Plants that stack crates, pass castings between machines and load machine tools still have people and hoists lifting 100 kg and more all shift. They need a heavy-duty six-axis robot arm, standing on the floor, that picks up, turns and sets down such loads by itself. It must work both high up and close to its own foot, three shifts a day. An existing drive cabinet beside it powers and controls it.

We are a mid-size machine builder with machining, sheet-metal, paint and assembly shops. Foundries, forges, moulders, extruders, gear cutters, printing bureaus, stampers and catalogue suppliers are within reach.

| Need | Target or limit |
|---|---|
| Payload | 170 kg, its centre up to 250 mm from the tool face |
| Reach, floor axis to wrist centre | 2,700 mm |
| Turn about the floor axis | full circle, ±180° |
| Wrist tilt | at least ±110° |
| Speed | three main axes 100°/s, wrist axes 180°/s |
| Repeatability | ±0.1 mm |
| Height, parked upright with forearm level | 2,500 mm at most |
| Mass | 1,140 kg at most |
| Supply | 400 V three-phase, 11 kVA |
| Surroundings | IP54, 0 to 45 °C |
| Control fault | an axis creeping past its range at full drive force is held, and no structure breaks (tool rotation excepted) |
| Tool face | ISO 9409-1-125-6-M10 |
| Services at the forearm | two 6 mm air hoses; MIL-DTL-26482 shell 18 socket |
| Floor plate | eight M20 at (±310, ±232) and (±232, ±310) mm from the floor axis |
| Volume and factory cost | 200 a year; €35,000 each without cabinet |

The designer's answer:

## What 170 kg does at full stretch

Grippers tend to grow, so I size for a load centre 300 mm from the tool face, not 250. The tool face lies 250 mm past the wrist centre.

- Wrist tilt (J5): 170 × 9.81 × 0.55 = 917 N m, about 960 with the wrist's own weight.
- Shoulder (J2), arm level: the load gives 170 × 9.81 × 2.91 = 4,850 N m. The links beyond weigh about 560 kg, centred near 1.1 m, and add some 6,000. Together that is about 11,000 N m.

The shoulder decides the layout.

## Sharing out the reach

The shoulder stands 310 mm ahead of the floor axis (J1). The lower arm is 1,120 mm. The wrist centre lies 1,240 mm ahead of the elbow and 275 above it: 310 + 1,120 + √(1,240² + 275²) = 2,700 mm.

With the shoulder straight above J1 and the same forearm, the lower arm would need 1,430 mm. The parked height would rise from 2,266 to 2,576 mm, over the limit.

| Choice | Taken | Rejected, and why |
|---|---|---|
| Carrying the shoulder's load | gas spring | Counterweight: 6,500 N m at 0.5 m takes 1,325 kg. Drive alone: 11,000 N m, nearly twice what the 7.5 kW drive gives |
| Moving the forearm | drive in the elbow | Parallel link: it locks where its rods line up, and I want 230° of elbow travel |
| Tilting the wrist | motor in the forearm, toothed belt | Motor on the axis: stands 321 mm out (48 + 78 + 195). Nested shafts from the rear: bevel gears that the cost aim won't bear |
| Main bodies | sand castings | Weldments: many plates, stress relief and more machining on each of 200 |

## A spring that helps only when the arm leans

The gas spring pushes on a pin 170 mm from J2. With the arm upright its line runs through J2 and it gives no torque. With the arm level, 40 kN acts on 163 mm: 6,500 N m.

The worst pose is therefore part-way, near 45° with the forearm nearly level, where about 5,840 N m remain for the drive. At 0 °C the gas loses 7% of its force (273/293), which costs about 220 N m more.

The spring sits 245 mm to the side of the J2 bearings' middle, so it tilts them with 40 × 0.245 = 9.8 kN m. They are rated at 15.

## Six drives from three sizes of motor

The reducers are bought two-stage cycloidal units. Their own bearings carry the links, so no separate main bearings are needed. J1 to J3 share one motor, which helps cost and spares. Rated torque is motor torque × ratio × 0.8, or the reducer's rating if that is lower.

| Axis | Motor, N m | Total ratio | Rated, N m | Needed at rest, N m | °/s at 3,000 rpm |
|---|---|---|---|---|---|
| J1 | 48 | 151 | 3,900 (reducer) | – | 119 |
| J2 | 48 | 159 | 6,100 | 5,840 | 113 |
| J3 | 48 | 144 | 4,900 (reducer) | 4,400 | 125 |
| J4 | 15 | 90 | 1,070 | 960 | 201 |
| J5 | 15 | 82 | 980 | 960 | 220 |
| J6 | 7.6 | 68 | 410 | – | 263 |

J1 only accelerates. Stretched out, the arm has about 3,200 kg m², so the 9,700 N m peak could give 3 rad/s². Turning one way, that would add about 8 kN m to the spring's 9.8 on the J2 bearings and take them past their 15. At 45 °C the gas pushes harder, and the 9.8 become 9.8 × 318/293 = 10.6, so the controller holds J1 to 1.5 rad/s² in such poses; (15 − 10.6) / 8 × 3 = 1.65 would use the bearings up. Only an emergency stop may pass 15: at the drive's peak it makes 10.6 + 8 = 18.6, of 30 allowed for moments.

J1 and J4 have hollow reducers, driven from the side by spur gears, which leaves their centres free for cables. The J5 belt pulls 830 N at peak and is rated at 1,400 N.

## Cables through a full circle

Two conduits stand upright beside the J1 axis, clamped on base and turret with 521 mm free between the clips. At ±180° they twist by 180 / 0.521 = 345°/m; the leads are rated at 360. All tight bends lie beyond the clips, where nothing moves. A steel tube guards the conduits from the turning gear.

A third conduit follows the arm through J4 into the forearm. At J5 the two J6 leads coil in a reel like a clock spring, which allows ±125°.

## Stopping an axis that must pass 180°

A fixed stop would cost J1 the width of pin and stop. Instead, a pin under the turret meets a lever on the base that swings 22° either way. At peak torque the pin takes 9,700 / 0.278 = 35 kN, and its 30 mm shank sees 450 MPa in bending. J4 works the same way. J2 and J3 meet lugs through polyurethane buffers. At the ends of J5 the wrist meets a cast block on the forearm.

## Materials and processes at 200 a year

| Pieces | Material | Process, and what it asks |
|---|---|---|
| Base, turret, lower arm, elbow, wrist body, J4 hub, spring bracket | ductile iron | sand cast: draft, and 3 mm of stock on machined faces |
| Forearm, belt cover | aluminium A356 | sand cast; light, because each kilogram out there loads J2 and J3 |
| Gears | 16MnCr5 | turned, hobbed, hardened, ground |
| Tool flange, pins, stops | 42CrMo4 | turned or milled |
| Guard tubes | C45 | turned |
| Connector box, cover plates, brackets | DC01 | laser cut and bent, all from 3 mm sheet |
| Reel hub; reel guard | acetal; PA12 | turned; printed, so no mould |

Motors, reducers, gas spring, belt, pulleys, bearings, seals and connectors are bought.

## Putting it together, and getting back in

1. The J1 reducer goes into the turret. Turret and reducer are lowered on the base and bolted from below, with the base on trestles.
2. The conduits are clamped with J1 at zero. The J1 and J2 drives follow.
3. Lower arm, then the elbow complete with its drives, then the forearm.
4. J5 drive and belt, wrist body, reel, J6 drive and tool flange.
5. The gas spring goes in empty with its bracket and is charged once pinned. It must be let down before a pin is drawn.
6. Connector box and covers close the arm.

The large belt pulley has no flanges, so the belt slides off once the cover is open and the motor let back. J1, J2, J3 and J5 are zeroed with an 8 mm pin, J4 and J6 by engraved lines.

## Check against the brief

| Target | Verdict |
|---|---|
| 170 kg at 250 mm | Not shown yet: at rest J2 needs about 5,760 of 6,100 N m at 20 °C, a thin margin on estimated links' weights. At 0 °C to be tested: it needs about 5,980, a margin smaller than the error in those weights. They are to be worked out piece by piece before release, and the motors' rating at 45 °C asked of their maker. Life over three shifts a day is to be tested too |
| Reach | Met: 2,700 mm |
| High up and near the foot | Met: wrist centre up to 695 + 1,120 + 1,270 = 3,085 mm high; with J2 at 0° and J3 at 80° it is 796 mm from the floor axis and 642 mm up |
| ±180° | Met. Cable life to be tested, at 345 of 360°/m |
| Wrist tilt | Met: ±125° |
| Speed | Met by the gearing: 113°/s or more on the main axes, 201 or more on the wrist. Missed under full load: at 100°/s in its worst pose J2 would ask 5,840 × 1.75 rad/s = 10.2 kW of a 7.5 kW motor. That takes 10.2 / 0.8 = 12.8 kW, more than the supply gives, so J2 must slow down there: will the buyer accept 7.5 × 0.8 / 5.98 = 1.00 rad/s, or 57°/s, which also holds at 0 °C? J3 to J5 pass their motors' ratings too, J3 with 4,400 × 1.75 / 0.8 = 9.6 kW; they can do so only for moments, so a cycle that keeps them within their ratings is to be worked out before release, and how hot they run is to be tested |
| ±0.1 mm | To be tested. J1's 0.2 mm of tooth play alone is 0.2 / 133.5 / 35.6 × 2,700 = 0.11 mm at the wrist; if the test fails, those gears must mesh with less play |
| Height | Met: 2,266 mm |
| Mass | Missed: about 1,200 kg, 5% over. 60 / (1 − 2.7/7.1) = 97 kg of iron must become aluminium, and more to offset what new stops and thicker walls add. The elbow housing comes first; its stiffness and the strength of its stop lugs are to be worked out |
| 11 kVA | Missed if J2 and J3 lift together at the powers above: 7.5 + 9.6 = 17.1 kW. The controller must cap their sum; what that leaves is to be tested on a real cycle |
| IP54, 0 to 45 °C | To be tested. Drives and connector box are sealed; the cable ways are open and drain |
| Control fault | To be tested. On J3 a 4 mm shoulder behind the bar would see 44.7 kN / (40 × 4) = 280 MPa from the drive alone; gravity can add to it, bolt friction relieves it. Gravity's 4,400 N m would make it 280 × 13.7 / 9.3 = 412, over the iron's yield, so the slot is 8 mm deep, and the bar 34 mm tall to keep its buffers above the shoulder: 206 MPa. What J2's lugs and the stops of J4 and J5 bear is still to be worked out, before release |
| Tool face, services, floor plate | Met: six M10 on a 125 mm circle, pilot 160 h8; two 6 mm hose fittings and a shell 18 socket on the forearm; eight 24 mm holes for M20 at the places asked |
| €35,000 | Not costed; suppliers' prices are to be asked before release. Sand castings, one motor for three axes, the belt and one sheet thickness serve it |

Weak spots:

- J4's bearings carry about 3,400 of their rated 3,900 N m at rest. For them, as for J2's, the controller limits acceleration by pose and load.
- A crash at full speed with full load is more than the stops absorb; they are replaced afterwards. They must still halt the arm: J1 to J3 need stops that crush above the full force of drive and gravity but before pin, slot or lugs give way, sized for the energy and tested. On J1 that is ½ × 3,200 × 2.08² = 6.9 kJ; at 35 kN it would take 6.9 / 35 = 0.2 m, some 40° of turn, and overtwist the leads, so pin and lever must be stronger too.
- The arm's conduit passes close to the turret's cable plate. It moves and holds 400 V leads, so the plate's edge is bent outward: the cut edge stands 14 mm off, and the conduit can touch only the smooth bend, of 6 mm radius. Its wear there is to be tested.

Next, as the model that follows has none of this yet:

1. Rework the stops of J1 to J3; release waits for them.
2. Put the J2 question to the buyer, also before release.
3. Work out the lighter elbow, also before release; a first arm can run without it.
4. Before release too, work out the links' weights, a cycle within the motors' ratings, and what J2's lugs and the stops of J4 and J5 bear; ask suppliers for their prices and the motors' rating at 45 °C.

design.py (build123d, millimetres) builds the pieces and their assembly, and ends with product, the parts list, where each made piece names the folder of its shop programs. Its other words: bodies: what moves as one, the first standing still; joins: how the copies of a body hold; joints: a tree, each at 0 in the pose drawn; loops: pins that close a linkage; couples: gears, screws, belts and cables; followers: pushed along until they touch; cables: drawn only; order: each copy with the way it comes from, and how far; show: about six seconds of the product at work; stands: false if it is held, hung or bolted down; mounted: what a wall, door or bench holds; pushed: stays until it is moved on; slings: cloth or cord fast to two bodies; yearly: how many are made in a year; spec: the ratings, loads, sizes and flows of such a product; drives: what moves each axis; tools: tool points with their payload. Part 1 of 5:

FILE: design.py
import math
from bisect import bisect
from collections import namedtuple
from functools import cache
from itertools import accumulate

from build123d import *


# Six-axis handling robot, 170 kg payload. J1 is the z axis, the arm points to -x, the motors stand on +y.
X, Y, Z = Vector(1, 0, 0), Vector(0, 1, 0), Vector(0, 0, 1)
CUT = Mode.SUBTRACT

# ---- Axes
J2_X, J2_Z = -310, 695  # shoulder, from J1 and the floor
ARM_L = 1120  # J2 to J3
J4_RISE = 275  # J3 up to the forearm's axis
FOREARM_L = 1240  # J3 forward to the wrist centre
TOOL_L = 250  # wrist centre to the flange's face

# ---- Screws and fits
PITCH = {3: 0.5, 4: 0.7, 5: 0.8, 6: 1, 8: 1.25, 10: 1.5, 12: 1.75, 16: 2}
TAP_DRILL = {3: 2.5, 4: 3.3, 5: 4.2, 6: 5, 8: 6.8, 10: 8.5, 12: 10.2, 16: 14}
CLEARANCE = {3: 3.4, 4: 4.5, 5: 5.5, 6: 6.6, 8: 9, 10: 11, 12: 13.5, 16: 17.5}
COUNTERBORE = {3: 6.5, 4: 8, 5: 10, 6: 11, 8: 15, 10: 18, 12: 20, 16: 26}
HEAD = {3: (5.5, 2.5), 4: (7, 3), 5: (8.5, 4), 6: (10, 5), 8: (13, 6), 10: (16, 8), 12: (18, 10), 16: (24, 14)}  # ISO 4762: head, socket
SLIP = 0.04  # a spigot under its bore
PRESS = 0.02  # a shaft over its bearing's inner ring; all outer rings slide into their seats
TUBE_PRESS = 0.08  # a guard tube over its seat
LEAD = 1  # lead-in chamfer of bores and spigots
PLATE_T = 3  # all sheet steel
STOCK = 3  # left on a casting where it is machined
PORT_BOSS = (28, 4)  # round the grease plugs of J2 and J3
ZERO_PIN = 8  # J1, J2, J3 and J5 are zeroed with a pin through both links
TICK, CAST_TICK = 0.5, 1.5  # J4 and J6 by engraved lines: their depth in a cut face and in a cast one

# ---- Servo motors with brake and absolute encoder. Flange face at z = 0, shaft toward -z, sockets toward +x
Motor = namedtuple("Motor", "square corners circle screw pilot shaft shaft_l key flange_t frame_l brake_l cap_d cap_l rotor_d rotor_l socket neck")
LARGE = Motor(180, 230, 200, 12, 114.3, 35, 79, (10, 8, 40), 20, 212, 80, 84, 40, 104, 134, 28, 32)  # J1, J2, J3
MEDIUM = Motor(130, 165, 145, 8, 110, 22, 50, (6, 6, 25), 13, 122, 43, 80, 30, 74, 80, 20, 0)  # J4, J5
SMALL = Motor(110, 145, 130, 8, 95, 19, 35, (6, 6, 16), 12, 122, 43, 76, 30, 56, 72, 20, 0)  # J6
MOTOR_PILOT_L = 4
FACE_RING, FACE_GROOVE = 2, 3  # cord of the rings under the J4 and J6 motors, and the width of their grooves
ENCODER_SOCKET = 16
SOCKET_L, PLUG_REACH, PLUG_DROP = 14, 1.7, 2.0  # the last two in socket diameters

# ---- Two-stage cycloidal reducers. Output face at z = 0, body toward -z
Reducer = namedtuple("Reducer", "ratio output nose flange front back spigot length bore circle count phase screw sink bolts dowel")
TRIPLE = lambda middle, step, n: [middle + 120 * g + step * (k - (n - 1) / 2) for g in range(3) for k in range(n)]
EVEN = lambda n, first=0: [first + 360 * k / n for k in range(n)]
R1 = Reducer(35.6, 340, 456, 456, 15, 71, 380, 104, 152, 416, 24, 0, 12, 13, [(16, 145, EVEN(18, 10))], (115, 0))
R2 = Reducer(159, 318, 336, 394, 20, 48, 296, 120, 58, 360, 24, 7.5, 12, 0, [(12, 142, TRIPLE(0, 9, 6)), (16, 112, TRIPLE(0, 16, 2))], (112, 300))
R3 = Reducer(144, 272, 288, 348, 20, 48, 284, 124, 58, 322, 24, 7.5, 12, 0, [(12, 111, TRIPLE(90, 13, 6)), (16, 82, TRIPLE(90, 22, 2))], (82, 30))
R4 = Reducer(36.75, 190, 208, 250, 38, 62, 200, 86, 82, 228, 12, 15, 10, 0, [(10, 70, EVEN(12, 15))], (70, 0))
R5 = Reducer(41, 144, 160, 206, 14, 34, 166, 78, 32, 186, 16, 11.25, 8, 9, [(10, 56, EVEN(12, 15))], (40, 90))
R6 = Reducer(41, 128, 146, 186, 38, 54, 140, 80, 26, 166, 16, 11.25, 8, 0, [(8, 51, EVEN(12, 15))], (50, 180))
REGISTER = 5  # depth of the recess that centres a link on its reducer's output
O_RING, O_GROOVE = 3, 4  # cord of the rings on the reducers' spigots and the guard tubes, and the width of their grooves
SQUEEZED = 0.8  # what is left of a seal's height when it is fitted
DOWEL, DOWEL_L = 10, 24

# ---- Spur stages: module, pinion teeth, wheel teeth, face width
Stage = namedtuple("Stage", "module pinion wheel width")
G1, G4, G6 = Stage(3, 21, 89, 30), Stage(2, 32, 78, 26), Stage(1.5, 39, 65, 22)
BACKLASH = 0.1
CENTRES = lambda g: g.module * (g.pinion + g.wheel) / 2
J1_MOTOR_ANGLE, J4_MOTOR_ANGLE = 52.5, 30
# Pinions, along the motor's axis from its flange face: start, end of the hub's step, end, hub diameter
Pinion = namedtuple("Pinion", "start step end hub")
P1, P4, P6 = Pinion(29, 67, 143, 50), Pinion(10, 0, 70, 40), Pinion(8, 0, 52, 36)
# Centre gears and the hollow input sleeves that carry them: sleeve flange, screw circle, screws, bore, journal, journal from, to, depth of the counterbores
Wheel = namedtuple("Wheel", "flange circle count screw bore journal start end sink")
W1, W4 = Wheel(190, 170, 8, 8, 106, 120, 38, 54, 6), Wheel(116, 100, 6, 6, 64, 75, 36, 46, 0)
SLEEVE_FLANGE_T, WHEEL_RECESS = 12, 4
# Ball bearings and lip seals: bore, outside, width
B1_WHEEL, B1_PINION, B4_WHEEL, B6_INPUT = (120, 150, 16), (50, 80, 16), (75, 95, 10), (15, 32, 9)
S1_TUBE, S_INPUT, S4_TUBE = (100, 120, 12), (55, 80, 8), (60, 75, 8)
TUBE1, TUBE4 = (100, 88, 190), (60, 50, 158)  # guard tubes: outside, bore, length past the collar
COLLAR_T, COLLAR_STEP, TUBE_TAIL = 6, 4, 14
TUBE_PLAY, TUBE_RING_Z = 1, 10  # a guard tube under the reducer's bore, and its O-ring past the collar

# ---- Swinging stops, which let J1 and J4 pass 180 degrees either way: pivot to nose, section, swing, nose, pivot, and the screws whose heads end the swing
Dog = namedtuple("Dog", "length width height swing nose nose_h pivot limit reach")
STOP1, STOP4 = Dog(106, 44, 24.5, 22, 28, 48, 20, 16, 76), Dog(35, 26, 15.5, 38, 20, 45, 12, 10, 24)
DOG_PLAY = 0.5  # under the pivot's head
NOSE_BUFFER = 44  # polyurethane ring on the nose of J1's

# ---- J5 belt, HTD 8M. It pulls 830 N at the drive's peak
BELT_PITCH, BELT_W = 8, 30
MOTOR_PULLEY, WRIST_PULLEY = 30, 60
J5_MOTOR_X = 273.3  # the centre distance of a belt of 114 teeth
BELT_Y, PULLEY_W, PULLEY_RECESS = -151, 38, 8
JACK_X, JACK_W, JACK_H, JACK_Z, JACK_L = -76, 40, 22, 12, 30  # the tensioner's tab, from the motor's axis, and the screw in it

# ---- Base
FOOT, FOOT_R, FOOT_PAD, FOOT_T = 355, 105, 180, 38  # half width, corner, start of the corner pads, their height
SOLE_Z, SOLE_TOP = 5, 31
ANCHOR = (310, 232)
BASE_TOP, BASE_NECK, J1_SEAT, BASE_DECK = 238, 232, 226, 196
DUCT_X, BOX_X, BOX_W, BOX_Z = 358, 453, 450, (8, 203)
HATCH_Y, HATCH, HATCH_Z = 356, (244, 132), 78
DOG1_X, SHELF_Y = 368, 76  # the swinging stop's pivot, and half the width of its shelf
STOP_PIN_R, STOP_PIN_D, STOP_PIN_L = 278, 34, 44
STOP_SHANK, STOP_SHANK_L = 30, 30  # stands in a bore of the turret
J1_ZERO = (310, -22)

# ---- Turret
TURRET_Z, DISC_R, DISC_Z, DECK_Z = 297, 300, (302, 365), 394
LIFT_PAD, LIFT_X, LIFT_Y, LIFT_Z = 60, 120, 338, 334
J1_MOTOR_Z = 479
RING_R, RING_Y, J2_MOTOR_Y, RIB_Y = 220, (-5, 80), 135, 200
CHEEK_Y, CHEEK_END = (-310, -284), 200
POST_T = 46  # of the posts that carry the balancer's bracket
BRIDGE_Y = -2  # the face of the bridge over J1, on the cable side
CABLE_PAD_Y, CABLE_PLATE_AT = -LIFT_Y, (27, 480)
CABLE_LIP = 14  # the cable plate's edge is bent outward so far, clear of the arm's conduit
J2_OUT_Y = -15
J2_RANGE, J2_OVERRUN = (-60, 90), 1  # the buffers meet their lugs so far past the range
J2_ZERO_R = 209

# ---- Balancer: a gas spring whose line runs through J2 when the arm stands upright
BALANCER_Y, BALANCER_TILT = -185, 13
CRANK, TRUNNION = 170, 577  # from J2 to the front pin and to the rear pin
BARREL_D, BARREL_FROM, BARREL_TO, ROD_D, STROKE = 95, 110, 460, 50, 170
FRONT_PIN, FRONT_EYE, FRONT_EYE_W = 45, 100, 76
REAR_PIN, REAR_EYE, REAR_EYE_W = 35, 68, 58
BUSH_WALL, EYE_PLAY, VALVE_X = 2.5, 2, 190
BRACKET_W, BRACKET_FOOT, BRACKET_Z, BRACKET_T = 170, 250, (471, 677), 32
PIN_COVER_D, PIN_COVER_T = 82, 26
PIN_REACH = 146  # of both pins into their bores
PIN_GROOVE_Z, PIN_GROOVE = 26, (11, 2)  # takes the rear pin's set screw

# ---- Lower arm, from J2
ARM_Y, ARM_WALL, ARM_PARTING = (-285, -110), 12, -200
ARM_DISC_R, ARM_WEB = 186, 30
CLEVIS_Y, ARM_RIM_R, PIN_BOSS_D, PIN_BOSS_FILLET = (-236, -134), 168, 104, 26
ARCH_ANGLE, ARCH_R, ARCH_T = 82, 266, 26  # an arched rib ties the disc to the beam and the cheek
ARM_HEAD_R, CUP_R, J3_OUT_Y = 160, 136, -178
ARM_STEP_Z = 933  # where the inner face steps back for the elbow
ACCESS, ACCESS_OUTER, ACCESS_INNER = (100, 128), (14, 735), (-43, 695)
FEED_RIB_W, FEED_RIB_T = 30, (22, 28)  # two ribs feed the inner access frame from the step as it freezes: width, and thickness with the wall at each end
ENTRY_X, ENTRY_Z, ENTRY_Y, ENTRY_TILT = -54, 256, -272, 17  # the lower cable clamp plate's screws
EXIT_X, EXIT_Z, EXIT_Y = -14, 1046, -218  # the upper one's
J2_BUFFER_R, J2_BUFFER_ANGLE, J2_BUFFER_BLOCK = 248, 97, 36
BUFFER_D, BUFFER_H, BUFFER_STUD = 50, 20, 15
J3_STOP, J3_STOP_H, J3_STOP_Z, J3_STOP_SUNK = 40, 34, 912, 8  # a bar in a slot, with a buffer on each end
J3_STOP_L, J3_STOP_X = 130, -45
J3_RANGE, J3_OVERRUN = (-150, 80), 1  # the front buffer meets its lug so far past the range
J3_BUFFER_T, J3_BUFFER_H = 12, 25
J3_ZERO = (-186, 100)  # the arm's eye, from J3

# ---- Elbow, from J3
ELBOW_R, ELBOW_Y, ELBOW_WEB_Y, J3_MOTOR_Y = 182, (-168, 60), -100, -12
DRUM_R, DRUM_X = 144, (-279, -175)
J4_OUT_X, J4_MOTOR_X = -330, -167
DOG4_R, HUB_LUG_R, HUB_LUG_T = 196, 176, 18  # the swinging stop's pivot, and the lug that meets it
HUB_FACE, HUB_SKIRT, HUB_SPIGOT = 27, -48, 176  # the first two along the J4 output's axis
HUB_CIRCLE, HUB_BOLTS = 248, 16
ELBOW_CLAMP = (-66, -146, 249)

# ---- Forearm, from the wrist centre
ROOT_X = FOREARM_L + J4_OUT_X - HUB_FACE
ROOT_R, ROOT_T, FOREARM_WALL = 140, 21, 12
# Sections: x, half height, depth on the cover side, depth on the motor side, fullness of the cover side
FOREARM = [(180, 90, 128, 100, 3.4), (250, 98, 132, 106, 3.4), (320, 106, 132, 108, 3.4), (400, 108, 126, 106, 3.2), (500, 97, 110, 96, 2.8),
           (595, 88, 95, 88, 2.4), (690, 90, 90, 90, 2), (780, 98, 98, 98, 2), (870, 107, 107, 107, 2)]
# The ramp that runs out from the belt case and carries the service panel: x, half height, depth, edge radius
RAMP = [(290, 98, 154, 30), (400, 87, 145, 28), (510, 64, 124, 24), (620, 40, 104, 20), (740, 20, 86, 16)]
CASE_R, CASE_Y, BELT_FLOOR = (113, 103), (-160, -96), -122  # belt case: front and rear radius, cover face and inner face
J5_OUT_Y, J5_MOTOR_Y = -48, -108
COVER_R, COVER_RIM, COVER_H, GASKET_T = (108, 98), 8, 24, 1
PANEL_AT, PANEL_TILT, PANEL_L, PANEL_H = (466, -138), 11, 144, (134, 106)
CLIP_X, CLIP_Y, J5_STOP = 142, -30, (30, 56)  # the reel's guard and the cable clip stand on the stop of J5
NECK_RIB = (76, 94)  # the side walls run on over the neck, between these heights
J5_ZERO_X = -127

# ---- Wrist, from the wrist centre
WRIST_DISC_R, WRIST_DISC_Y, HEAD_R = 95, -26, 93
NECK_Y, NECK_FILLET = (-57, -27), 15  # the neck fills the room between the J5 reducer and the reel's guard
J6_OUT_X, J6_MOTOR_X = -224, -85
REEL_D, REEL_H, REEL_FLOOR = 174, 32, (11, 14)
REEL_HUB = 56  # inside the guard
GUARD_WALL, GUARD_GAP = 3, 1
INDEX_T, INDEX_R, INDEX_W = 18, (74, 96), 50  # block with the zero mark of J6
FLANGE_D = 168
FLANGE_CIRCLE, FLANGE_PILOT, FLANGE_RECESS = 125, (159.97, 8), (80, 8)  # ISO 9409-1-125-6-M10: pilot 160 h8, recess 80 H7

# ---- Base box
BOX_BEND, BOX_RIM = 3, 24
BOX_SCREW_IN = (30, 15)  # from the outer faces to the screws in the back and in the front frame
BACK_GASKET, FRONT_GASKET, FOAM_SQUEEZED = 6, 3, 2 / 3  # the box's edges bear on base and plate, and so set the squeeze
CLINCH_SHANK = 8.7
Socket = namedtuple("Socket", "length y z modules")  # rectangular heavy-duty bulkhead housings, 43 wide; each module's rows of contacts (count, diameter)
POWER_SOCKET = Socket(140, -125, 106, 5 * [[(2, 6)]] + [[(3, 2.5), (3, 2.5)]])
WRIST_SOCKET = Socket(93, -45, 80, 3 * [[(3, 4), (4, 1.6)]])
SIGNAL_SOCKET = Socket(93, 45, 80, 3 * [[(8, 1), (9, 1), (8, 1)]])
MODULE_PITCH = 14.7
AIR_IN = [(175, 70), (175, 140)]
BOARD, BOARD_AT, BOARD_HOLES, BOARD_CORNER = (96, 42), (0, 157), (88, 34), 2
BOARD_INLET, BOARD_OUTLET = 38, -24
HOLDER_AT, LID, LID_WINDOW = (112, 110), (70, 114), (40, 84)  # the cells come out on a lid of their own

# ---- Harness: sheathed, screened robot cables and hoses, rated for a torsion of +-360 degrees a metre, in a braided conduit with a bore of 30
MAIN_D, WRIST_D, ENCODER_D, TOOL_D, HOSE_D, EARTH_D = 12, 8, 5, 6, 6, 5
CONDUIT_D, CLIP_T, CLIP_REACH = 32, 1.5, 26
CLIP_RISE = CONDUIT_D / 2 + CLIP_T  # from a clip's seat to the middle of its loop
CONDUIT_APART = 19  # the two conduits from the J1 axis
J1_CLIP_Z = (65, 600)  # between their clips on base and turret they stand upright and take the twist of J1
J1_SLACK = (17, 20)  # where they lie halfway up: bowed, so that they can wind round each other
CONDUIT_END, LEAD_BEND = 10, 3.3  # a conduit's end past the middle of its clip; the radius of a bare lead's bend there, in diameters
J6_CABLES = ((-12, WRIST_D), (12, ENCODER_D))  # power and encoder, in their clip: height over the forearm's axis, diameter
CLAMP_H, CLAMP_RISE, LEAD_CLIP_REACH = 20, 11, 11
STAND_W, STAND_FOOT, STAND_RISE = 44, 30, 78  # the angle that holds the arm's conduit on the turret
HANGER_W, HANGER_GAP, HANGER_BAR, HANGER_FOOT, HANGER_CORNER = 208, 120, 24, 36, 6  # the stirrup that holds both conduits under J1
FOOT_SCREWS, FOOT_SCREW_IN = (-13, 13), 11  # in each foot of stand and hanger: from its middle, and from its end
CLIP_FLAT = (116, 40)  # the flat for the two clips on the bridge


# ---------------------------------------------------------------- modelling helpers
def polar(r, angle):
    return r * math.cos(math.radians(angle)), r * math.sin(math.radians(angle))


def facing(at, along, turn=0):
    """A place whose z axis lies along a direction, turned about it."""
    along = Vector(along)
    return Location(Plane(at, Y if abs(along.X) > 0.9 else X - along * along.X, along)) * Rot(0, 0, turn)


def across(axis, level):
    """The sketch plane square to an axis: (y, z) for X, (x, z) for Y, (x, y) for Z."""
    return {"X": Plane.YZ.offset(level), "Y": Plane.XZ.offset(-level), "Z": Plane.XY.offset(level)}[axis]


def outline(corners, plane=Plane.XY):
    """A sketch through corners (u, v), or (u, v, radius) where a corner is rounded."""
    if sum(a[0] * b[1] - a[1] * b[0] for a, b in zip(corners, corners[1:] + corners[:1])) < 0:
        corners = corners[::-1]
    points, bends = [Vector(*c[:2]) for c in corners], []
    for k, corner in enumerate(corners):
        here, radius = points[k], corner[2] if len(corner) > 2 else 0
        back, on = (points[k - 1] - here).normalized(), (points[(k + 1) % len(points)] - here).normalized()
        half = math.radians(back.get_angle(on)) / 2
        run = radius / math.tan(half) if radius else 0
        bends.append((here + back * run, here + (back + on).normalized() * (radius / math.sin(half) - radius) if radius else None, here + on * run))
    with BuildSketch(plane) as sketch:
        with BuildLine():
            for (start, middle, end), following in zip(bends, bends[1:] + bends[:1]):
                if middle is not None:
                    ThreePointArc(start, middle, end)
                if (following[0] - end).length > 1e-6:
                    Line(end, following[0])
        make_face()
    return sketch.sketch


def oblong(u0, u1, v0, v1, r=0):
    return [(u0, v0, r), (u1, v0, r), (u1, v1, r), (u0, v1, r)]


def centred(at, width, height, r=0):
    return oblong(at[0] - width / 2, at[0] + width / 2, at[1] - height / 2, at[1] + height / 2, r)


def turn(corners, angle, at=(0, 0)):
    c, s = polar(1, angle)
    return [(at[0] + u * c - v * s, at[1] + u * s + v * c, *r) for u, v, *r in corners]


def prism(corners, axis, start, end, draft=0, edge=0):
    """An outline, or a function of the plane that gives a sketch, extruded from start to end; edge rounds the far end."""
    plane = across(axis, start)
    way = {"X": X, "Y": Y, "Z": Z}[axis] * (1 if end > start else -1)
    side = round(plane.z_dir.dot(way))
    plane = Plane(plane.origin, plane.x_dir, way)
    with BuildPart() as part:
        extrude(corners(plane) if callable(corners) else outline([(u, side * v, *r) for u, v, *r in corners], plane), amount=abs(end - start), taper=draft)
        if edge:
            fillet(part.faces().sort_by(Axis((0, 0, 0), way))[-1].edges(), edge)
    return part.part


def slab(corners, axis, start, end, draft=0, edge=0, mode=Mode.ADD, at=Location()):
    add(at * prism(corners, axis, start, end, draft, edge), mode=mode)


def lathed(profile):
    """A profile (r, z) or (r, z, radius) revolved about z."""
    with BuildPart() as part:
        revolve(outline(profile, Plane.XZ), Axis.Z)
    return part.part


def turned(profile, at=Location(), mode=Mode.ADD):
    add(at * lathed(profile), mode=mode)


def boss(at, d, height, edge=2, draft=2, mode=Mode.ADD):
    turned([(0, 0), (d / 2, 0), (d / 2 - height * math.tan(math.radians(draft)), height, edge), (0, height)], at, mode)


def add_port_bosses(places):
    d, height = PORT_BOSS
    for place in places:
        boss(place * Pos(0, 0, -height - 1), d, height + 1)


def bored(at, steps, lead=LEAD):
    """Cuts a stepped bore along -z of a place: (diameter, depth) from the mouth inward, each mouth with a lead-in."""
    profile, top = [(0, 0)], 0
    for d, depth in steps:
        profile += [(d / 2 + lead, -top), (d / 2, -top - lead), (d / 2, -depth)] if lead else [(d / 2, -top), (d / 2, -depth)]
        top = depth
    turned(profile + [(0, -top)], at, CUT)


# What is machined on a casting, each along -z of its place: a face within an outline, or a stepped bore with a round face at its mouth
Pad = namedtuple("Pad", "at outline")
Seat = namedtuple("Seat", "at steps face blind lead", defaults=((), 0, False, LEAD))


def cored(seats):
    """Bores as they are cast."""
    for seat in seats:
        floors = [STOCK * (seat.blind or step != seat.steps[-1]) for step in seat.steps]
        if floors:
            bored(seat.at * Pos(0, 0, STOCK + 1), [(d - 2 * STOCK, depth - floor + STOCK + 1) for (d, depth), floor in zip(seat.steps, floors)], 0)


def machine(pads, seats):
    for pad in pads:
        slab(pad.outline, "Z", 0, STOCK + 1, mode=CUT, at=pad.at)
    for seat in seats:
        if seat.face:
            turned(oblong(0, seat.face / 2, 0, STOCK + 1), seat.at, CUT)
        if seat.steps:
            bored(seat.at, seat.steps, seat.lead)


# A drilled hole runs along -z of its place, as a screw's shank does
Drilling = namedtuple("Drilling", "at d depth tap thread pitch sink sink_depth ream", defaults=(0, 0, 0, 0, 0, False))


def tapped(places, m, thread, depth=None):
    return [Drilling(p, TAP_DRILL[m], depth or thread + 3 * PITCH[m], m, thread, PITCH[m]) for p in places]


def cleared(places, m, depth, sink=0):
    return [Drilling(p, CLEARANCE[m], depth, sink=COUNTERBORE[m] * bool(sink), sink_depth=sink) for p in places]


def reamed(places, d, depth):
    return [Drilling(p, d, depth, ream=True) for p in places]


def drilled(places, d, depth):
    return [Drilling(p, d, depth) for p in places]


def ports(places, depth):
    """Grease ports, M10 x 1."""
    return [Drilling(p, 9, depth, 10, 12, 1) for p in places]


@cache
def hole_shape(d, depth, mouth, reach):
    top = [(0, 0), (mouth / 2, 0), (mouth / 2, -reach), (d / 2, -reach)] if mouth else [(0, 0), (d / 2, 0)]
    return lathed(top + [(d / 2, -depth), (0, -depth - 0.3 * d)])


def drill(holes):
    add([h.at * hole_shape(h.d, h.depth, h.tap or h.sink, h.thread or h.sink_depth) for h in holes], mode=CUT)


# An engraved line runs along x of its place
Tick = namedtuple("Tick", "at length depth")


def engrave(tick):
    slab([(0, -tick.depth), (2 * tick.depth, tick.depth), (-2 * tick.depth, tick.depth)], "X", -tick.length / 2, tick.length / 2, mode=CUT, at=tick.at)


def ring(r, angles, z=0, at=Location()):
    return [at * Pos(*polar(r, a), z) for a in angles]


def corners_of(width, height, z=0, at=Location()):
    return [at * Pos(u * width / 2, v * height / 2, z) for u, v in ((-1, -1), (1, -1), (1, 1), (-1, 1))]


def lifted(places, height):
    return [p * Pos(0, 0, height) for p in places]


def within(frame, places):
    return [frame * p for p in places]


def threads(holes):
    """The tapped holes of a piece, as product lists them."""
    return [{"male": False, "d": h.tap, "pitch": h.pitch, "from": list(h.at.position), "to": list((h.at * Pos(0, 0, -h.thread)).position)} for h in holes if h.tap]


def male(d, pitch, start, end):
    return [{"male": True, "d": d, "pitch": pitch, "from": list(start), "to": list(end)}]


FLIP = Rot(180, 0, 0)

# ---------------------------------------------------------------- frames of the links and their drives
ARM = Pos(J2_X, 0, J2_Z)
ELBOW = ARM * Pos(0, 0, ARM_L)
WRIST = ELBOW * Pos(-FOREARM_L, 0, J4_RISE)
J1_UNIT = facing((0, 0, J1_SEAT), -Z)
J2_UNIT = facing((0, J2_OUT_Y, 0), -Y)  # from J2
J3_UNIT = facing((0, J3_OUT_Y, 0), -Y)  # from J3
J4_UNIT = facing((J4_OUT_X, 0, J4_RISE), -X)  # from J3
J5_UNIT = facing((0, J5_OUT_Y, 0), Y)  # from the wrist centre
J6_UNIT = facing((J6_OUT_X, 0, 0), -X)  # from the wrist centre
J1_MOTOR_XY = polar(CENTRES(G1), J1_MOTOR_ANGLE)
J4_MOTOR_YZ = (polar(CENTRES(G4), J4_MOTOR_ANGLE)[0], J4_RISE + polar(CENTRES(G4), J4_MOTOR_ANGLE)[1])
J1_MOTOR = facing((*J1_MOTOR_XY, J1_MOTOR_Z), Z)
J2_MOTOR = facing((0, J2_MOTOR_Y, 0), Y)  # from J2
J3_MOTOR = facing((0, J3_MOTOR_Y, 0), Y, 180)  # from J3
J4_MOTOR = facing((J4_MOTOR_X, *J4_MOTOR_YZ), X, 180)  # from J3
J5_MOTOR = facing((J5_MOTOR_X, J5_MOTOR_Y, 0), Y)  # from the wrist centre
J6_MOTOR = facing((J6_MOTOR_X, CENTRES(G6), 0), X, -90)  # from the wrist centre
FRONT_PIN_XZ = polar(CRANK, 180 - BALANCER_TILT)  # from J2
REAR_PIN_XZ = (J2_X + polar(TRUNNION, -BALANCER_TILT)[0], J2_Z + polar(TRUNNION, -BALANCER_TILT)[1])
BALANCER = ARM * facing((FRONT_PIN_XZ[0], BALANCER_Y, FRONT_PIN_XZ[1]), -Y, -BALANCER_TILT)  # x runs from pin to pin


def case_places(r, z, at=Location()):
    return ring(r.circle / 2, EVEN(r.count, r.phase), z, at)


def output_places(r, group, z, at=Location()):
    return ring(r.bolts[group][1], r.bolts[group][2], z, at)


def dowel_place(r, z, at=Location()):
    return [at * Rot(0, 0, r.dowel[1]) * Pos(r.dowel[0], 0, z)]


def motor_places(m, z, at=Location()):
    return ring(m.circle / 2, EVEN(4, 45), z, at)


def case_holes(r, at, thread=None, depth=None):
    """In the housing that carries a reducer's case."""
    return tapped(case_places(r, -r.back, at), r.screw, thread or 2 * r.screw + 2, depth)


def output_holes(r, at, web, sunk=False):
    """In the link that a reducer's output carries."""
    holes = [h for k, (m, _, _) in enumerate(r.bolts) for h in cleared(output_places(r, k, web, at), m, web + 1, (m + 1) * sunk)]
    return holes + reamed([p * FLIP for p in dowel_place(r, 0, at)], DOWEL, DOWEL_L / 2 + 3)


def motor_holes(m, at, depth=None):
    return tapped(motor_places(m, 0, at), m.screw, 2 * m.screw - 1, depth)


def face_ring_radius(m):
    return m.pilot / 2 + 4


def cut_face_groove(m, at):
    r = face_ring_radius(m)
    turned(oblong(r - FACE_GROOVE / 2, r + FACE_GROOVE / 2, -SQUEEZED * FACE_RING, 0), at, CUT)


def motor_seat(m, at, *steps, blind=False):
    return Seat(at, [(m.pilot, MOTOR_PILOT_L + 2), *steps], blind=blind)


def register(r, at, *steps):
    """The recess that centres a link on a reducer's output."""
    return Seat(at * Pos(0, 0, -REGISTER) * FLIP, [(r.output, REGISTER), *steps], blind=not steps)


def limit_places(dog, at):
    """Where two screws stand, so that a swinging stop's flanks meet their heads at its full swing."""
    return [at * Rot(0, 0, side * dog.swing) * Pos(dog.reach, side * (dog.width + HEAD[dog.limit][0]) / 2) for side in (1, -1)]


# A clip stand's foot lies on z = 0 and its leg's outer face on y = 0; the conduit passes along x
STAND_SCREWS = [Pos(u, FOOT_SCREW_IN - STAND_FOOT) for u in FOOT_SCREWS]
STAND_CLIP = facing((0, 0, STAND_RISE - CLIP_REACH), Y, -90)
# The two clips at each end of J1 lie side by side, with their screws outward
CLIP_PAIR = [Rot(0, 0, angle) * Pos(-CONDUIT_APART - CLIP_REACH, 0) for angle in EVEN(2)]
# The hanger's bar lies on z = 0, and its legs run along y to the base's deck
HANGER_DROP = BASE_DECK - J1_CLIP_Z[0]
HANGER_CLIPS = lifted(CLIP_PAIR, PLATE_T)
HANGER_SCREWS = [facing((side * (HANGER_W + HANGER_GAP) / 4 + u, HANGER_DROP, PLATE_T + FOOT_SCREW_IN - HANGER_FOOT), -Y) for side in (-1, 1) for u in FOOT_SCREWS]


# ---------------------------------------------------------------- base
DOG1 = facing((DOG1_X, 0, J1_SEAT), Z, 180)
DOG1_LIMITS = limit_places(STOP1, DOG1)
HANGER = facing((0, -CLIP_RISE - PLATE_T, J1_CLIP_Z[0]), Y, 180)
HATCH_AT = facing((0, HATCH_Y, HATCH_Z), Y)
HATCH_SCREWS = corners_of(HATCH[0] - 22, HATCH[1] - 22)
BOX_MID, BOX_H = sum(BOX_Z) / 2, BOX_Z[1] - BOX_Z[0]
BOX_SCREW_Y = (-180, 0, 180)
BOX_SCREWS = [facing((DUCT_X, y, BOX_MID + side * (BOX_H / 2 - BOX_SCREW_IN[0])), X) for side in (1, -1) for y in BOX_SCREW_Y]
BASE_PORT, BASE_EARTH = facing((0, 100, BASE_DECK), -Z), facing((0, -100, BASE_DECK), -Z)  # J1's grease drain and the earth, on the deck's bare face
ANCHORS = [Pos(u * a, v * b, FOOT_T) for u in (-1, 1) for v in (-1, 1) for a, b in (ANCHOR, ANCHOR[::-1])]
BASE_PADS = [*(Pad(FLIP * Rot(0, 0, angle), oblong(FOOT_PAD - 12, FOOT + 12, FOOT_PAD - 12, FOOT + 12, 12)) for angle in EVEN(4)),
             Pad(Pos(0, 0, J1_SEAT), oblong(BASE_NECK + 6, DOG1_X + 36, -SHELF_Y - 14, SHELF_Y + 14, 12))]
BASE_SEATS = [Seat(Pos(0, 0, BASE_DECK) * FLIP, face=R1.output),
              Seat(Pos(0, 0, BASE_TOP), [(R1.output, BASE_TOP - J1_SEAT), (TUBE1[0] + 2 * COLLAR_STEP + 1, BASE_TOP - J1_SEAT + COLLAR_T), (TUBE1[0], BASE_TOP - BASE_DECK + STOCK + 1)], 2 * BASE_NECK + 6)]
BASE_HOLES = [
    *drilled(ANCHORS, 24, FOOT_T + 1),  # for M20 anchors
    *reamed([Pos(-sum(ANCHOR) / 2, side * sum(ANCHOR) / 2, FOOT_T) for side in (-1, 1)], 16, FOOT_T + 2),
    *output_holes(R1, J1_UNIT, J1_SEAT - BASE_DECK),
    *tapped([*BOX_SCREWS, BASE_EARTH], 6, 12), *tapped(within(HATCH_AT, HATCH_SCREWS), 6, 12),
    *tapped([DOG1], 16, 25, 26), *tapped(DOG1_LIMITS, STOP1.limit, 28.5, 32), *tapped(within(HANGER, HANGER_SCREWS), 6, 12),
    *ports([BASE_PORT], J1_SEAT - BASE_DECK + 1), *drilled([BASE_PORT * Pos(0, 0, BASE_DECK - J1_SEAT) * FLIP], 24, 5), *reamed([Pos(*J1_ZERO, J1_SEAT)], ZERO_PIN, 14),
]


@cache
def base_casting():
    with BuildPart() as base:
        turned([(0, SOLE_Z), (314, SOLE_Z), (313, SOLE_TOP - 2), (298, 40, 14), (296, 62, 40), (BASE_NECK + 1, 192, 70), (BASE_NECK, BASE_TOP + STOCK), (0, BASE_TOP + STOCK)])
        side = [(100, 207), (312, 207, 30), (DUCT_X - 5, BOX_W / 2 + 1, 12)]  # cable duct, flared to meet the box
        slab(side + [(x, -y, *r) for x, y, *r in side[::-1]], "Z", SOLE_Z, BOX_Z[1], 1.2, 6)
        slab(centred((0, HATCH_Z), HATCH[0] + 8, HATCH[1] + 8, 10), "Y", 190, HATCH_Y)
        slab(centred((0, 0), 2 * FOOT - 6, 2 * FOOT - 6, FOOT_R), "Z", SOLE_Z, SOLE_TOP, 2, 3)
        for angle in EVEN(4):  # corner pads, which stand on the floor, and the setting pads between them
            pad = turn([(FOOT_PAD, FOOT_PAD), (FOOT, FOOT_PAD, 4), (FOOT, FOOT, FOOT_R), (FOOT_PAD, FOOT, 4)], angle)
            slab(pad, "Z", SOLE_Z, FOOT_T, 2, 2)
            slab(pad, "Z", SOLE_Z, -STOCK, 2)
        for angle in (180, 270):
            slab(turn(oblong(FOOT - 30, FOOT + 1, -75, 75, 4), angle), "Z", SOLE_Z, SOLE_TOP + 2, 2, 1.5)
        slab(centred((0, BOX_MID), BOX_W - 2, BOX_H - 2, 5), "X", DUCT_X - 16, DUCT_X)
        shelf = [(226, 30), (284, SHELF_Y, 15), (DOG1_X - 16, SHELF_Y, 15), (DOG1_X + 26, 20, 20)]  # carries the swinging stop
        slab(shelf + [(x, -y, *r) for x, y, *r in shelf[::-1]], "Z", BOX_Z[1] + 3, J1_SEAT + STOCK)
        foot = [(226, 28), (285, SHELF_Y - 2, 15), (DUCT_X - 12, SHELF_Y - 2, 8)]
        slab(foot + [(x, -y, *r) for x, y, *r in foot[::-1]], "Z", BOX_Z[1] - 10, BOX_Z[1] + 4)
        # inside
        turned([(0, -4), (281, -4), (280, 58, 30), (216, BASE_DECK - 6, 12), (190, BASE_DECK + 4), (173, BASE_DECK + 4), (167, BASE_DECK - STOCK), (0, BASE_DECK - STOCK)], mode=CUT)
        slab(oblong(-186, 186, 23, 186, 14), "X", 150, DUCT_X - 22, edge=8, mode=CUT)
        slab(oblong(-172, 172, 48, 163, 14), "X", 300, DUCT_X + 1, mode=CUT)
        slab(centred((0, HATCH_Z + 6), HATCH[0] - 44, HATCH[1] - 56, 14), "Y", 150, HATCH_Y + 1, mode=CUT)
        cored(BASE_SEATS)
    return base.part


def make_base():
    with BuildPart() as base:
        add(base_casting())
        machine(BASE_PADS, BASE_SEATS)
        drill(BASE_HOLES)
    return base.part


# ---------------------------------------------------------------- turret
STOP_PIN_AT = facing((-STOP_PIN_R, 0, TURRET_Z), -Z)
CABLE_PLATE = facing((CABLE_PLATE_AT[0], CABLE_PAD_Y, CABLE_PLATE_AT[1]), -Y)
CABLE_PLATE_SCREWS = corners_of(148, 54)
BRACKET = Pos(REAR_PIN_XZ[0], BALANCER_Y, REAR_PIN_XZ[1])
BRACKET_SIDE = (BRACKET_W + BRACKET_FOOT) / 4 - 2
BRACKET_BOLTS = [facing((CHEEK_END, BALANCER_Y + side * BRACKET_SIDE, z), X) for side in (-1, 1) for z in (BRACKET_Z[0] + 26, BRACKET_Z[1] - 32)]
BRACKET_DOWELS = [facing((CHEEK_END, BALANCER_Y + side * BRACKET_SIDE, REAR_PIN_XZ[1] + side * 20), X) for side in (-1, 1)]
BRACKET_POSTS = ((CHEEK_Y[0] + 3, -256), (-114, -52))
HOOD_Y = J2_MOTOR_Y - 3
TURRET_PORTS = [*ring(160, (250, 0), DECK_Z), *(ARM * facing((0, HOOD_Y + PORT_BOSS[1], z), Y) for z in (122, -122))]
STAND = facing((40, -166, DECK_Z), Z, -70)
BRIDGE_CLIPS = within(facing((0, BRIDGE_Y, J1_CLIP_Z[1]), -Y), CLIP_PAIR)
STOP_SEAT_L, ZERO_PAD_Z = STOP_SHANK_L + 2, (312, 338)
LIFT_PADS = [facing((u * LIFT_X, v * LIFT_Y, LIFT_Z), Y * v) for u in (-1, 1) for v in (-1, 1)]
J2_SEAT = J2_OUT_Y + R2.back - RING_Y[0]
TURRET_PADS = [Pad(J1_MOTOR, centred((0, 0), 188, 188, 12)), Pad(ARM * J2_MOTOR, centred((0, 0), 194, 194, 12)),
               *(Pad(facing((CHEEK_END, 0, 0), X), oblong(y0 - 6, y1 + 6, BRACKET_Z[0] - 8, BRACKET_Z[1] + 8, 12)) for y0, y1 in BRACKET_POSTS)]
# The conduit's pad and the lifting pads are cut square to the J1 seat, and carry the casting while J2 is bored from both sides
TURRET_RESTS = [Pad(CABLE_PLATE, centred((0, 0), 180, 88, 12)), *(Pad(place, centred((0, 0), LIFT_PAD + 4, LIFT_PAD + 4)) for place in LIFT_PADS)]
TURRET_SEATS = [
    Seat(facing((0, 0, TURRET_Z), -Z), [(R1.spigot, 31)], 2 * BASE_NECK + 6), Seat(STOP_PIN_AT, [(STOP_SHANK, STOP_SEAT_L)], 50, True),
    Seat(facing((0, 0, 376), -Z), [(B1_WHEEL[1], B1_WHEEL[2] + 0.5), (S1_TUBE[1], 29), (TUBE1[0] + 6, 35)]),
    motor_seat(LARGE, J1_MOTOR, (B1_PINION[1], P1.step + 1), (74, P1.step + 10)),  # the pinion's bearing floats, since the motor holds the shaft endwise
    Seat(ARM * facing((0, RING_Y[0], 0), -Y), [(R2.flange + 4, J2_SEAT), (R2.spigot, J2_SEAT + 29)]),
    motor_seat(LARGE, ARM * J2_MOTOR, (S_INPUT[1], 19), (66, 25)),
]
TURRET_HOLES = [
    *case_holes(R1, J1_UNIT), *motor_holes(LARGE, J1_MOTOR, 29), *motor_holes(LARGE, ARM * J2_MOTOR),
    *case_holes(R2, ARM * J2_UNIT, depth=RING_Y[1] - J2_OUT_Y - R2.back + 1),
    *tapped(LIFT_PADS, 16, 28),  # for fork pockets
    *tapped([STOP_PIN_AT * Pos(0, 0, -STOP_SEAT_L)], 10, 18), *tapped(within(CABLE_PLATE, CABLE_PLATE_SCREWS), 6, 12),
    *tapped(BRACKET_BOLTS, 16, 32), *reamed(BRACKET_DOWELS, DOWEL, DOWEL_L / 2),
    *ports(TURRET_PORTS, 26), *tapped(within(STAND, STAND_SCREWS), 6, 10.5, 12), *tapped(BRIDGE_CLIPS, 5, 11),
    *tapped([ARM * facing((-196, RING_Y[0] + 1, -116), -Y)], 12, 18),
    *reamed([facing((*J1_ZERO, ZERO_PAD_Z[0]), -Z)], ZERO_PIN, ZERO_PAD_Z[1] - ZERO_PAD_Z[0] + 2), *reamed([ARM * facing((0, RING_Y[0], J2_ZERO_R), -Y)], ZERO_PIN, RING_Y[1] - RING_Y[0] + 2),
]

@cache
def turret_casting():
    shoulder, back = (J2_X, J2_Z), RING_Y[1] - 6
    with BuildPart() as turret:
        turned([(0, TURRET_Z - STOCK), (BASE_NECK + 1, TURRET_Z - STOCK), (BASE_NECK + 2, DISC_Z[0]), (DISC_R, DISC_Z[0], 4), (DISC_R, DISC_Z[1], 8), (246, DISC_Z[1], 10),
                (238, DECK_Z, 12), (98, DECK_Z, 6), (90, 410, 4), (0, 410)])
        with BuildSketch(Plane.XZ):  # lip of the tray in front of the cheek
            add(outline([(-DISC_R, 350), (-DISC_R, 380, 6), (18 - DISC_R, 380, 6), (30 - DISC_R, 350)]))
        revolve(axis=Axis.Z, revolution_arc=66)
        slab(oblong(DISC_R - 8, J1_ZERO[0] + 10, -35, 35, 4), "Z", *ZERO_PAD_Z, edge=3)  # takes the zero pin
        for side in (-1, 1):  # lifting pads and the bar between them
            slab(centred((0, LIFT_Z), 2 * LIFT_X, LIFT_PAD - 6), "Y", side * 262, side * (LIFT_Y - 14), edge=4)
            for x in (-LIFT_X, LIFT_X):
                slab(centred((x, LIFT_Z), LIFT_PAD, LIFT_PAD, 6), "Y", side * 240, side * (LIFT_Y + STOCK), edge=2)
        # J1 motor's pedestal
        turned([(0, DISC_Z[1] - 10), (82, DISC_Z[1] - 10), (82, DECK_Z), (70, DECK_Z + 2, 9), (70, J1_MOTOR_Z - 24, 9), (82, J1_MOTOR_Z - 20), (0, J1_MOTOR_Z - 20)], Pos(*J1_MOTOR_XY))
        slab(centred(J1_MOTOR_XY, 186, 186, 16), "Z", J1_MOTOR_Z + STOCK, J1_MOTOR_Z - 28, edge=5)
        # shoulder: column, ring, stop lugs
        column = [(-322, 345, 10), (-100, 345), (-100, J2_Z), (-470, J2_Z), (-530, 610, 10), (-510, 563, 14), (-440, 536, 30)]
        add(prism(column, "Y", RING_Y[0] + 1, RING_Y[1] - 3, edge=5) & prism([(-600, -20), (-105, -20), (-105, 100), (-600, 100)], "Z", 300, 720))
        turned([(0, RING_Y[0]), (RING_R, RING_Y[0], 4), (RING_R, RING_Y[1], 10), (0, RING_Y[1])], ARM * facing((0, 0, 0), Y))
        rear, front = (J2_BUFFER_ANGLE + end + way * J2_OVERRUN for end, way in zip(J2_RANGE, (-1, 1)))
        face, tip = J2_BUFFER_BLOCK / 2 + BUFFER_H, J2_BUFFER_R + BUFFER_D / 2 - 3
        slab(turn([(196, -face), (tip, -face, 4), (tip - 12, -face - 40, 6), (186, -face - 54)], rear, shoulder), "Y", RING_Y[0] + 2, 60, edge=4)
        slab(turn([(226, -face - 12, 4), (tip - 16, -face - 12, 4), (tip - 22, -face - 30, 4), (220, -face - 35, 4)], rear, shoulder), "Y", RING_Y[0], 6, edge=2, mode=CUT)
        slab(turn([(196, face), (tip, face, 4), (tip - 12, face + 40, 6), (186, face + 54)], front, shoulder), "Y", RING_Y[0] + 2, 60, edge=4)
        slab([(-428, 512), (-404, 506), (-280, 350), (-318, 350, 8)], "Y", 10, -13, edge=5)
        slab([(-304, 196, 20), (-100, 196), (-100, 0), (-304, 0)], "Z", 346, DISC_Z[1] - 2)
        # motor hood, its rim, and the ribs under it
        hood = [(-142, 548), (-142, 700, 60), (-205, 858, 120), (-415, 858, 120), (-478, 700, 60), (-440, 548)]
        slab(hood, "Y", back, HOOD_Y, edge=8)
        add_port_bosses(TURRET_PORTS[2:])
        slab(centred(shoulder, 188, 188, 20), "Y", HOOD_Y - 3, J2_MOTOR_Y + STOCK)
        slab([(-104, 548), (-104, 690, 30), (-168, 800, 5), (-182, 792, 5), (-120, 684, 20), (-120, 548)], "Y", back, 168, edge=4)
        slab([(-112, 672), (-122, 680), (-216, 552), (-198, 552)], "Y", HOOD_Y - 7, 160, edge=4)
        slab([(-104, 356), (-104, 553, 6), (-420, 553, 8), (-418, 530, 20), (-318, 356)], "Y", back, RIB_Y, edge=4)
        for window in ([(-121, 398), (-121, 535), (-178, 535), (-178, 398)], [(-194, 372), (-194, 535), (-260, 535), (-260, 372)], [(-276, 372), (-276, 535), (-400, 535), (-307, 372)]):
            slab([(*corner, 10) for corner in window], "Y", RIB_Y + 1, RING_Y[1] - 3, edge=8, mode=CUT)
        # the two cheeks that carry the balancer's bracket, and the bridge from the inner one to the shoulder
        slab([(-153, 345), (CHEEK_END - 3, 345), (CHEEK_END - 3, 684, 8), (90, 684, 260), (-110, 560, 200), (-153, 440, 150)], "Y", CHEEK_Y[1], CHEEK_Y[0], edge=7)
        slab([(-150, CHEEK_Y[1] - 8), (CHEEK_END - 5, CHEEK_Y[1] - 8), (CHEEK_END - 5, -150), (-150, -200)], "Z", 346, DISC_Z[1] - 1)
        add(prism([(-110, BRIDGE_Y), (45, BRIDGE_Y, 30), (125, -58, 30), (CHEEK_END - 4, -58), (CHEEK_END - 4, -30), (134, -30, 30), (54, 20, 30), (-56, 20, 100), (-110, 52)], "Z", DECK_Z - 8, 700)
            & prism([(-120, 380), (210, 380), (210, 664), (45, 668), (-120, 690)], "Y", -70, 60)
            - prism(oblong(-104, 112, 340, 585, 40), "Y", -70, 60))
        slab(centred((0, J1_CLIP_Z[1]), *CLIP_FLAT, 4), "Y", BRIDGE_Y, BRIDGE_Y - CONDUIT_D, mode=CUT)
        for y0, y1 in BRACKET_POSTS:
            slab(oblong(y0, y1, BRACKET_Z[0] - 2, BRACKET_Z[1] + 2, 8), "X", CHEEK_END + STOCK, CHEEK_END - POST_T, edge=6)
        # behind the cross wall the posts run on down to the lifting pad and the deck, which feed them as they freeze
        outer, inner = ((y0 + 4, y1 - 4) for y0, y1 in BRACKET_POSTS)
        leg_x, top, shelf, deck = (CHEEK_END - POST_T, CHEEK_END - 8), BRACKET_Z[0] + 8, DISC_Z[1] - 6, DECK_Z - 6
        slab([(LIFT_X - LIFT_PAD / 2, shelf), (leg_x[1], shelf), (leg_x[1], top), (leg_x[0], top), (leg_x[0], shelf + 50, 40)], "Y", *outer)
        slab([(inner[0] - 30, deck), (inner[1], deck), (inner[1], top), (inner[0], top), (inner[0], deck + 50, 40)], "X", *leg_x)
        slab(oblong(CHEEK_Y[1] - 6, -50, 356, BRACKET_Z[0] + 12), "X", CHEEK_END - 24, CHEEK_END - 6)
        slab(centred((0, 0), 168, 76, 6), "Z", CABLE_PAD_Y - CHEEK_Y[0] - 4, STOCK, at=CABLE_PLATE)  # the conduit's pad, its channel and its window
        slab(oblong(-140, 54, -CONDUIT_D / 2 - 2, CONDUIT_D / 2 + 2, 12), "Z", -CONDUIT_D - 2, STOCK + 1, mode=CUT, at=CABLE_PLATE)
        slab(oblong(-60, 60, -22, 22, 20), "Z", -60, -12, mode=CUT, at=CABLE_PLATE)
        # the column is cored from behind, and has a window toward the arm
        slab([(-262, DECK_Z + 6, 10), (-100, DECK_Z + 6), (-100, 590), (-140, 590, 8), (-210, 492, 120), (-330, 470, 8)], "Y", 14, 61, mode=CUT)
        slab(oblong(-294, -214, 414, 466, 20), "Y", RING_Y[0] - 1, 20, mode=CUT)
        # underside and gear rooms
        turned([(243, DISC_Z[0] - 1), (286, DISC_Z[0] - 1), (284, 346, 10), (245, 346, 10)], mode=CUT)
        slab(oblong(-292, -236, -42, 42), "Z", DISC_Z[0], 349)
        boss(STOP_PIN_AT * Pos(0, 0, -20), 42, 20 + STOCK, 0, 0)
        turned([(0, TURRET_Z + 30), (193, TURRET_Z + 30), (193, 376, 10), (0, 376)], mode=CUT)
        boss(Pos(*J1_MOTOR_XY, 331), 82, 76, 4, 0, CUT)
        turned([(0, 61), (R2.spigot / 2 + 3, 61), (R2.spigot / 2 + 3, 111, 6), (0, 111)], ARM * facing((0, 0, 0), Y), CUT)
        cored(TURRET_SEATS)
    return turret.part


def make_turret():
    with BuildPart() as turret:
        add(turret_casting())
        machine(TURRET_PADS + TURRET_RESTS, TURRET_SEATS)
        drill(TURRET_HOLES)
    return turret.part


# ---------------------------------------------------------------- balancer bracket, from the rear pin
BRACKET_FACE = CHEEK_END - REAR_PIN_XZ[0]
BRACKET_SPAN = [z - REAR_PIN_XZ[1] for z in BRACKET_Z]
BRACKET_SET_SCREW = facing((56, BRACKET_W / 2 - PIN_GROOVE_Z, 0), X)
BRACKET_PADS = [Pad(facing((BRACKET_FACE, 0, sum(BRACKET_SPAN) / 2), -X), centred((0, 0), BRACKET_FOOT + 10, BRACKET_Z[1] - BRACKET_Z[0] + 10, 12))]
BRACKET_SEATS = [Seat(facing((0, BRACKET_W / 2, 0), Y), [(REAR_PIN, PIN_REACH + 0.5)], blind=True)]
BRACKET_HOLES = [
    *cleared(lifted(within(BRACKET.inverse(), BRACKET_BOLTS), BRACKET_T + 2), 16, BRACKET_T + 3, 2),
    *reamed([BRACKET.inverse() * p * FLIP for p in BRACKET_DOWELS], DOWEL, DOWEL_L / 2 + 3),
    *tapped([BRACKET_SET_SCREW], 10, 43, 44), *drilled([facing((0, -BRACKET_W / 2, 0), -Y)], 16, BRACKET_W - PIN_REACH + 2),  # the last lets the pin be driven out
]


@cache
def bracket_casting():
    low, high = BRACKET_SPAN
    back = BRACKET_FACE + BRACKET_T + 2
    with BuildPart() as bracket:
        slab(oblong(-BRACKET_FOOT / 2, BRACKET_FOOT / 2, low, high, 10), "X", BRACKET_FACE - STOCK, back, 1.2, 2)
        for side in (-1, 1):
            slab([(back - 10, low + 6), (back, low + 8), (0, -68, 40), (72, 0, 42), (4, 74, 60), (back, high - 12), (back - 10, high - 10)], "Y", side * 32, side * BRACKET_W / 2, edge=5)
        slab([(back - 5, low + 14), (76, 0, 44), (back - 5, high - 20)], "Y", -34, 34)
        boss(BRACKET_SEATS[0].at, 56, (BRACKET_FOOT - BRACKET_W) / 2 + 1, 0, 0, CUT)  # room for the boring head
        slab([(BRACKET_FACE - 4, -34), (-10, -40), (40, -40, 39), (40, 40, 39), (-10, 40), (BRACKET_FACE - 4, 58)], "Y", -REAR_EYE_W / 2 - 3, REAR_EYE_W / 2 + 3, mode=CUT)
        cored(BRACKET_SEATS)
    return bracket.part


def make_balancer_bracket():
    with BuildPart() as bracket:
        add(bracket_casting())
        machine(BRACKET_PADS, BRACKET_SEATS)
        drill(BRACKET_HOLES)
    return bracket.part


# ---------------------------------------------------------------- lower arm, from J2
ARM_TOP = Pos(0, 0, ARM_L)
ARM_OUTLINE = [(-ARM_HEAD_R, ARM_L + ARM_HEAD_R, ARM_HEAD_R), (-ARM_HEAD_R, 900, 3000), (-186, 270, 600), (-272, -62, 88), (-10, -28, 170), (92, 150, 170),
               (69, 300, 300), (69, 790, 700), (ARM_HEAD_R, 1060, 300), (ARM_HEAD_R, ARM_L + ARM_HEAD_R, ARM_HEAD_R)]
ACCESS_AT = [facing((ACCESS_OUTER[0], ARM_Y[0] - 3, ACCESS_OUTER[1]), -Y), facing((ACCESS_INNER[0], ARM_Y[1] + 3, ACCESS_INNER[1]), Y)]
ACCESS_SCREWS = corners_of(ACCESS[0] - 20, ACCESS[1] - 20)
CLAMP_AT = [facing((ENTRY_X, ENTRY_Y, ENTRY_Z), -Y) * Rot(-ENTRY_TILT, 0, 0), facing((EXIT_X, EXIT_Y, EXIT_Z), -Y, 180)]
CLAMP_SCREWS = [Pos(-26, 0), Pos(26, 0)]
PIN_COVER_AT = facing((FRONT_PIN_XZ[0], ARM_Y[0] + PIN_COVER_T - 1, FRONT_PIN_XZ[1]), -Y)
PIN_COVER_SCREWS = ring(33, (45, 225))
J2_BUFFERS = [facing((0, 25, 0), -Y, J2_BUFFER_ANGLE) * Pos(J2_BUFFER_R, side * J2_BUFFER_BLOCK / 2, 0) * Rot(-90 * side, 0, 0) for side in (-1, 1)]
J3_STOP_AT = facing((J3_STOP_X, ARM_Y[1] + 3 - J3_STOP_SUNK, J3_STOP_Z), Y)
FOOT_Y = -26
ARM_PORTS = [J2_UNIT * Pos(*polar(70, 300), ARM_WEB + PORT_BOSS[1]), ARM_TOP * J3_UNIT * Pos(*polar(50, 30), ARM_WEB + PORT_BOSS[1])]
# Grease passes each link by a pocket and the openings in the reducer's output face, which is bedded in sealant; that face is drawn closed
ARM_POCKETS = [place * Pos(0, 0, -ARM_WEB - PORT_BOSS[1]) * FLIP for place in ARM_PORTS]
ARM_PADS = [*(Pad(at, centred((0, 0), ACCESS[0] + 12, ACCESS[1] + 12, 12)) for at in ACCESS_AT)]
J3_SLOT = centred((0, 0), J3_STOP_L + 0.1, J3_STOP + 26, 12)  # milled from the solid; its ends take the stop's force
ARM_SEATS = [register(R2, J2_UNIT), register(R3, ARM_TOP * J3_UNIT),
             Seat(PIN_COVER_AT * Pos(0, 0, PIN_COVER_T - 1), [(PIN_COVER_D + 1, PIN_COVER_T - 1), (FRONT_PIN, PIN_COVER_T + PIN_REACH - 0.5)])]
ARM_HOLES = [
    *output_holes(R2, J2_UNIT, ARM_WEB, True), *output_holes(R3, ARM_TOP * J3_UNIT, ARM_WEB, True),
    *tapped([a * s for a in ACCESS_AT for s in ACCESS_SCREWS], 6, 11), *tapped([a * s for a in CLAMP_AT for s in CLAMP_SCREWS], 6, 12),
    *tapped(within(PIN_COVER_AT, PIN_COVER_SCREWS), 6, 12), *tapped(J2_BUFFERS[:1], 10, J2_BUFFER_BLOCK + 3), *tapped([J3_STOP_AT], 16, 26),
    *ports(ARM_PORTS, ARM_WEB + PORT_BOSS[1] + 1), *drilled(ARM_POCKETS, 24, 5), *tapped([facing((30, ARM_Y[0] - 2, z), -Y) for z in (335, 380)], 6, 8),
    *reamed([facing((0, FOOT_Y, J2_ZERO_R), Y)], ZERO_PIN, 14),
    *reamed([ARM_TOP * facing((J3_ZERO[0], -246, J3_ZERO[1]), -Y)], 14, 32),  # lifting eye, which also guides the zero pin of J3
]
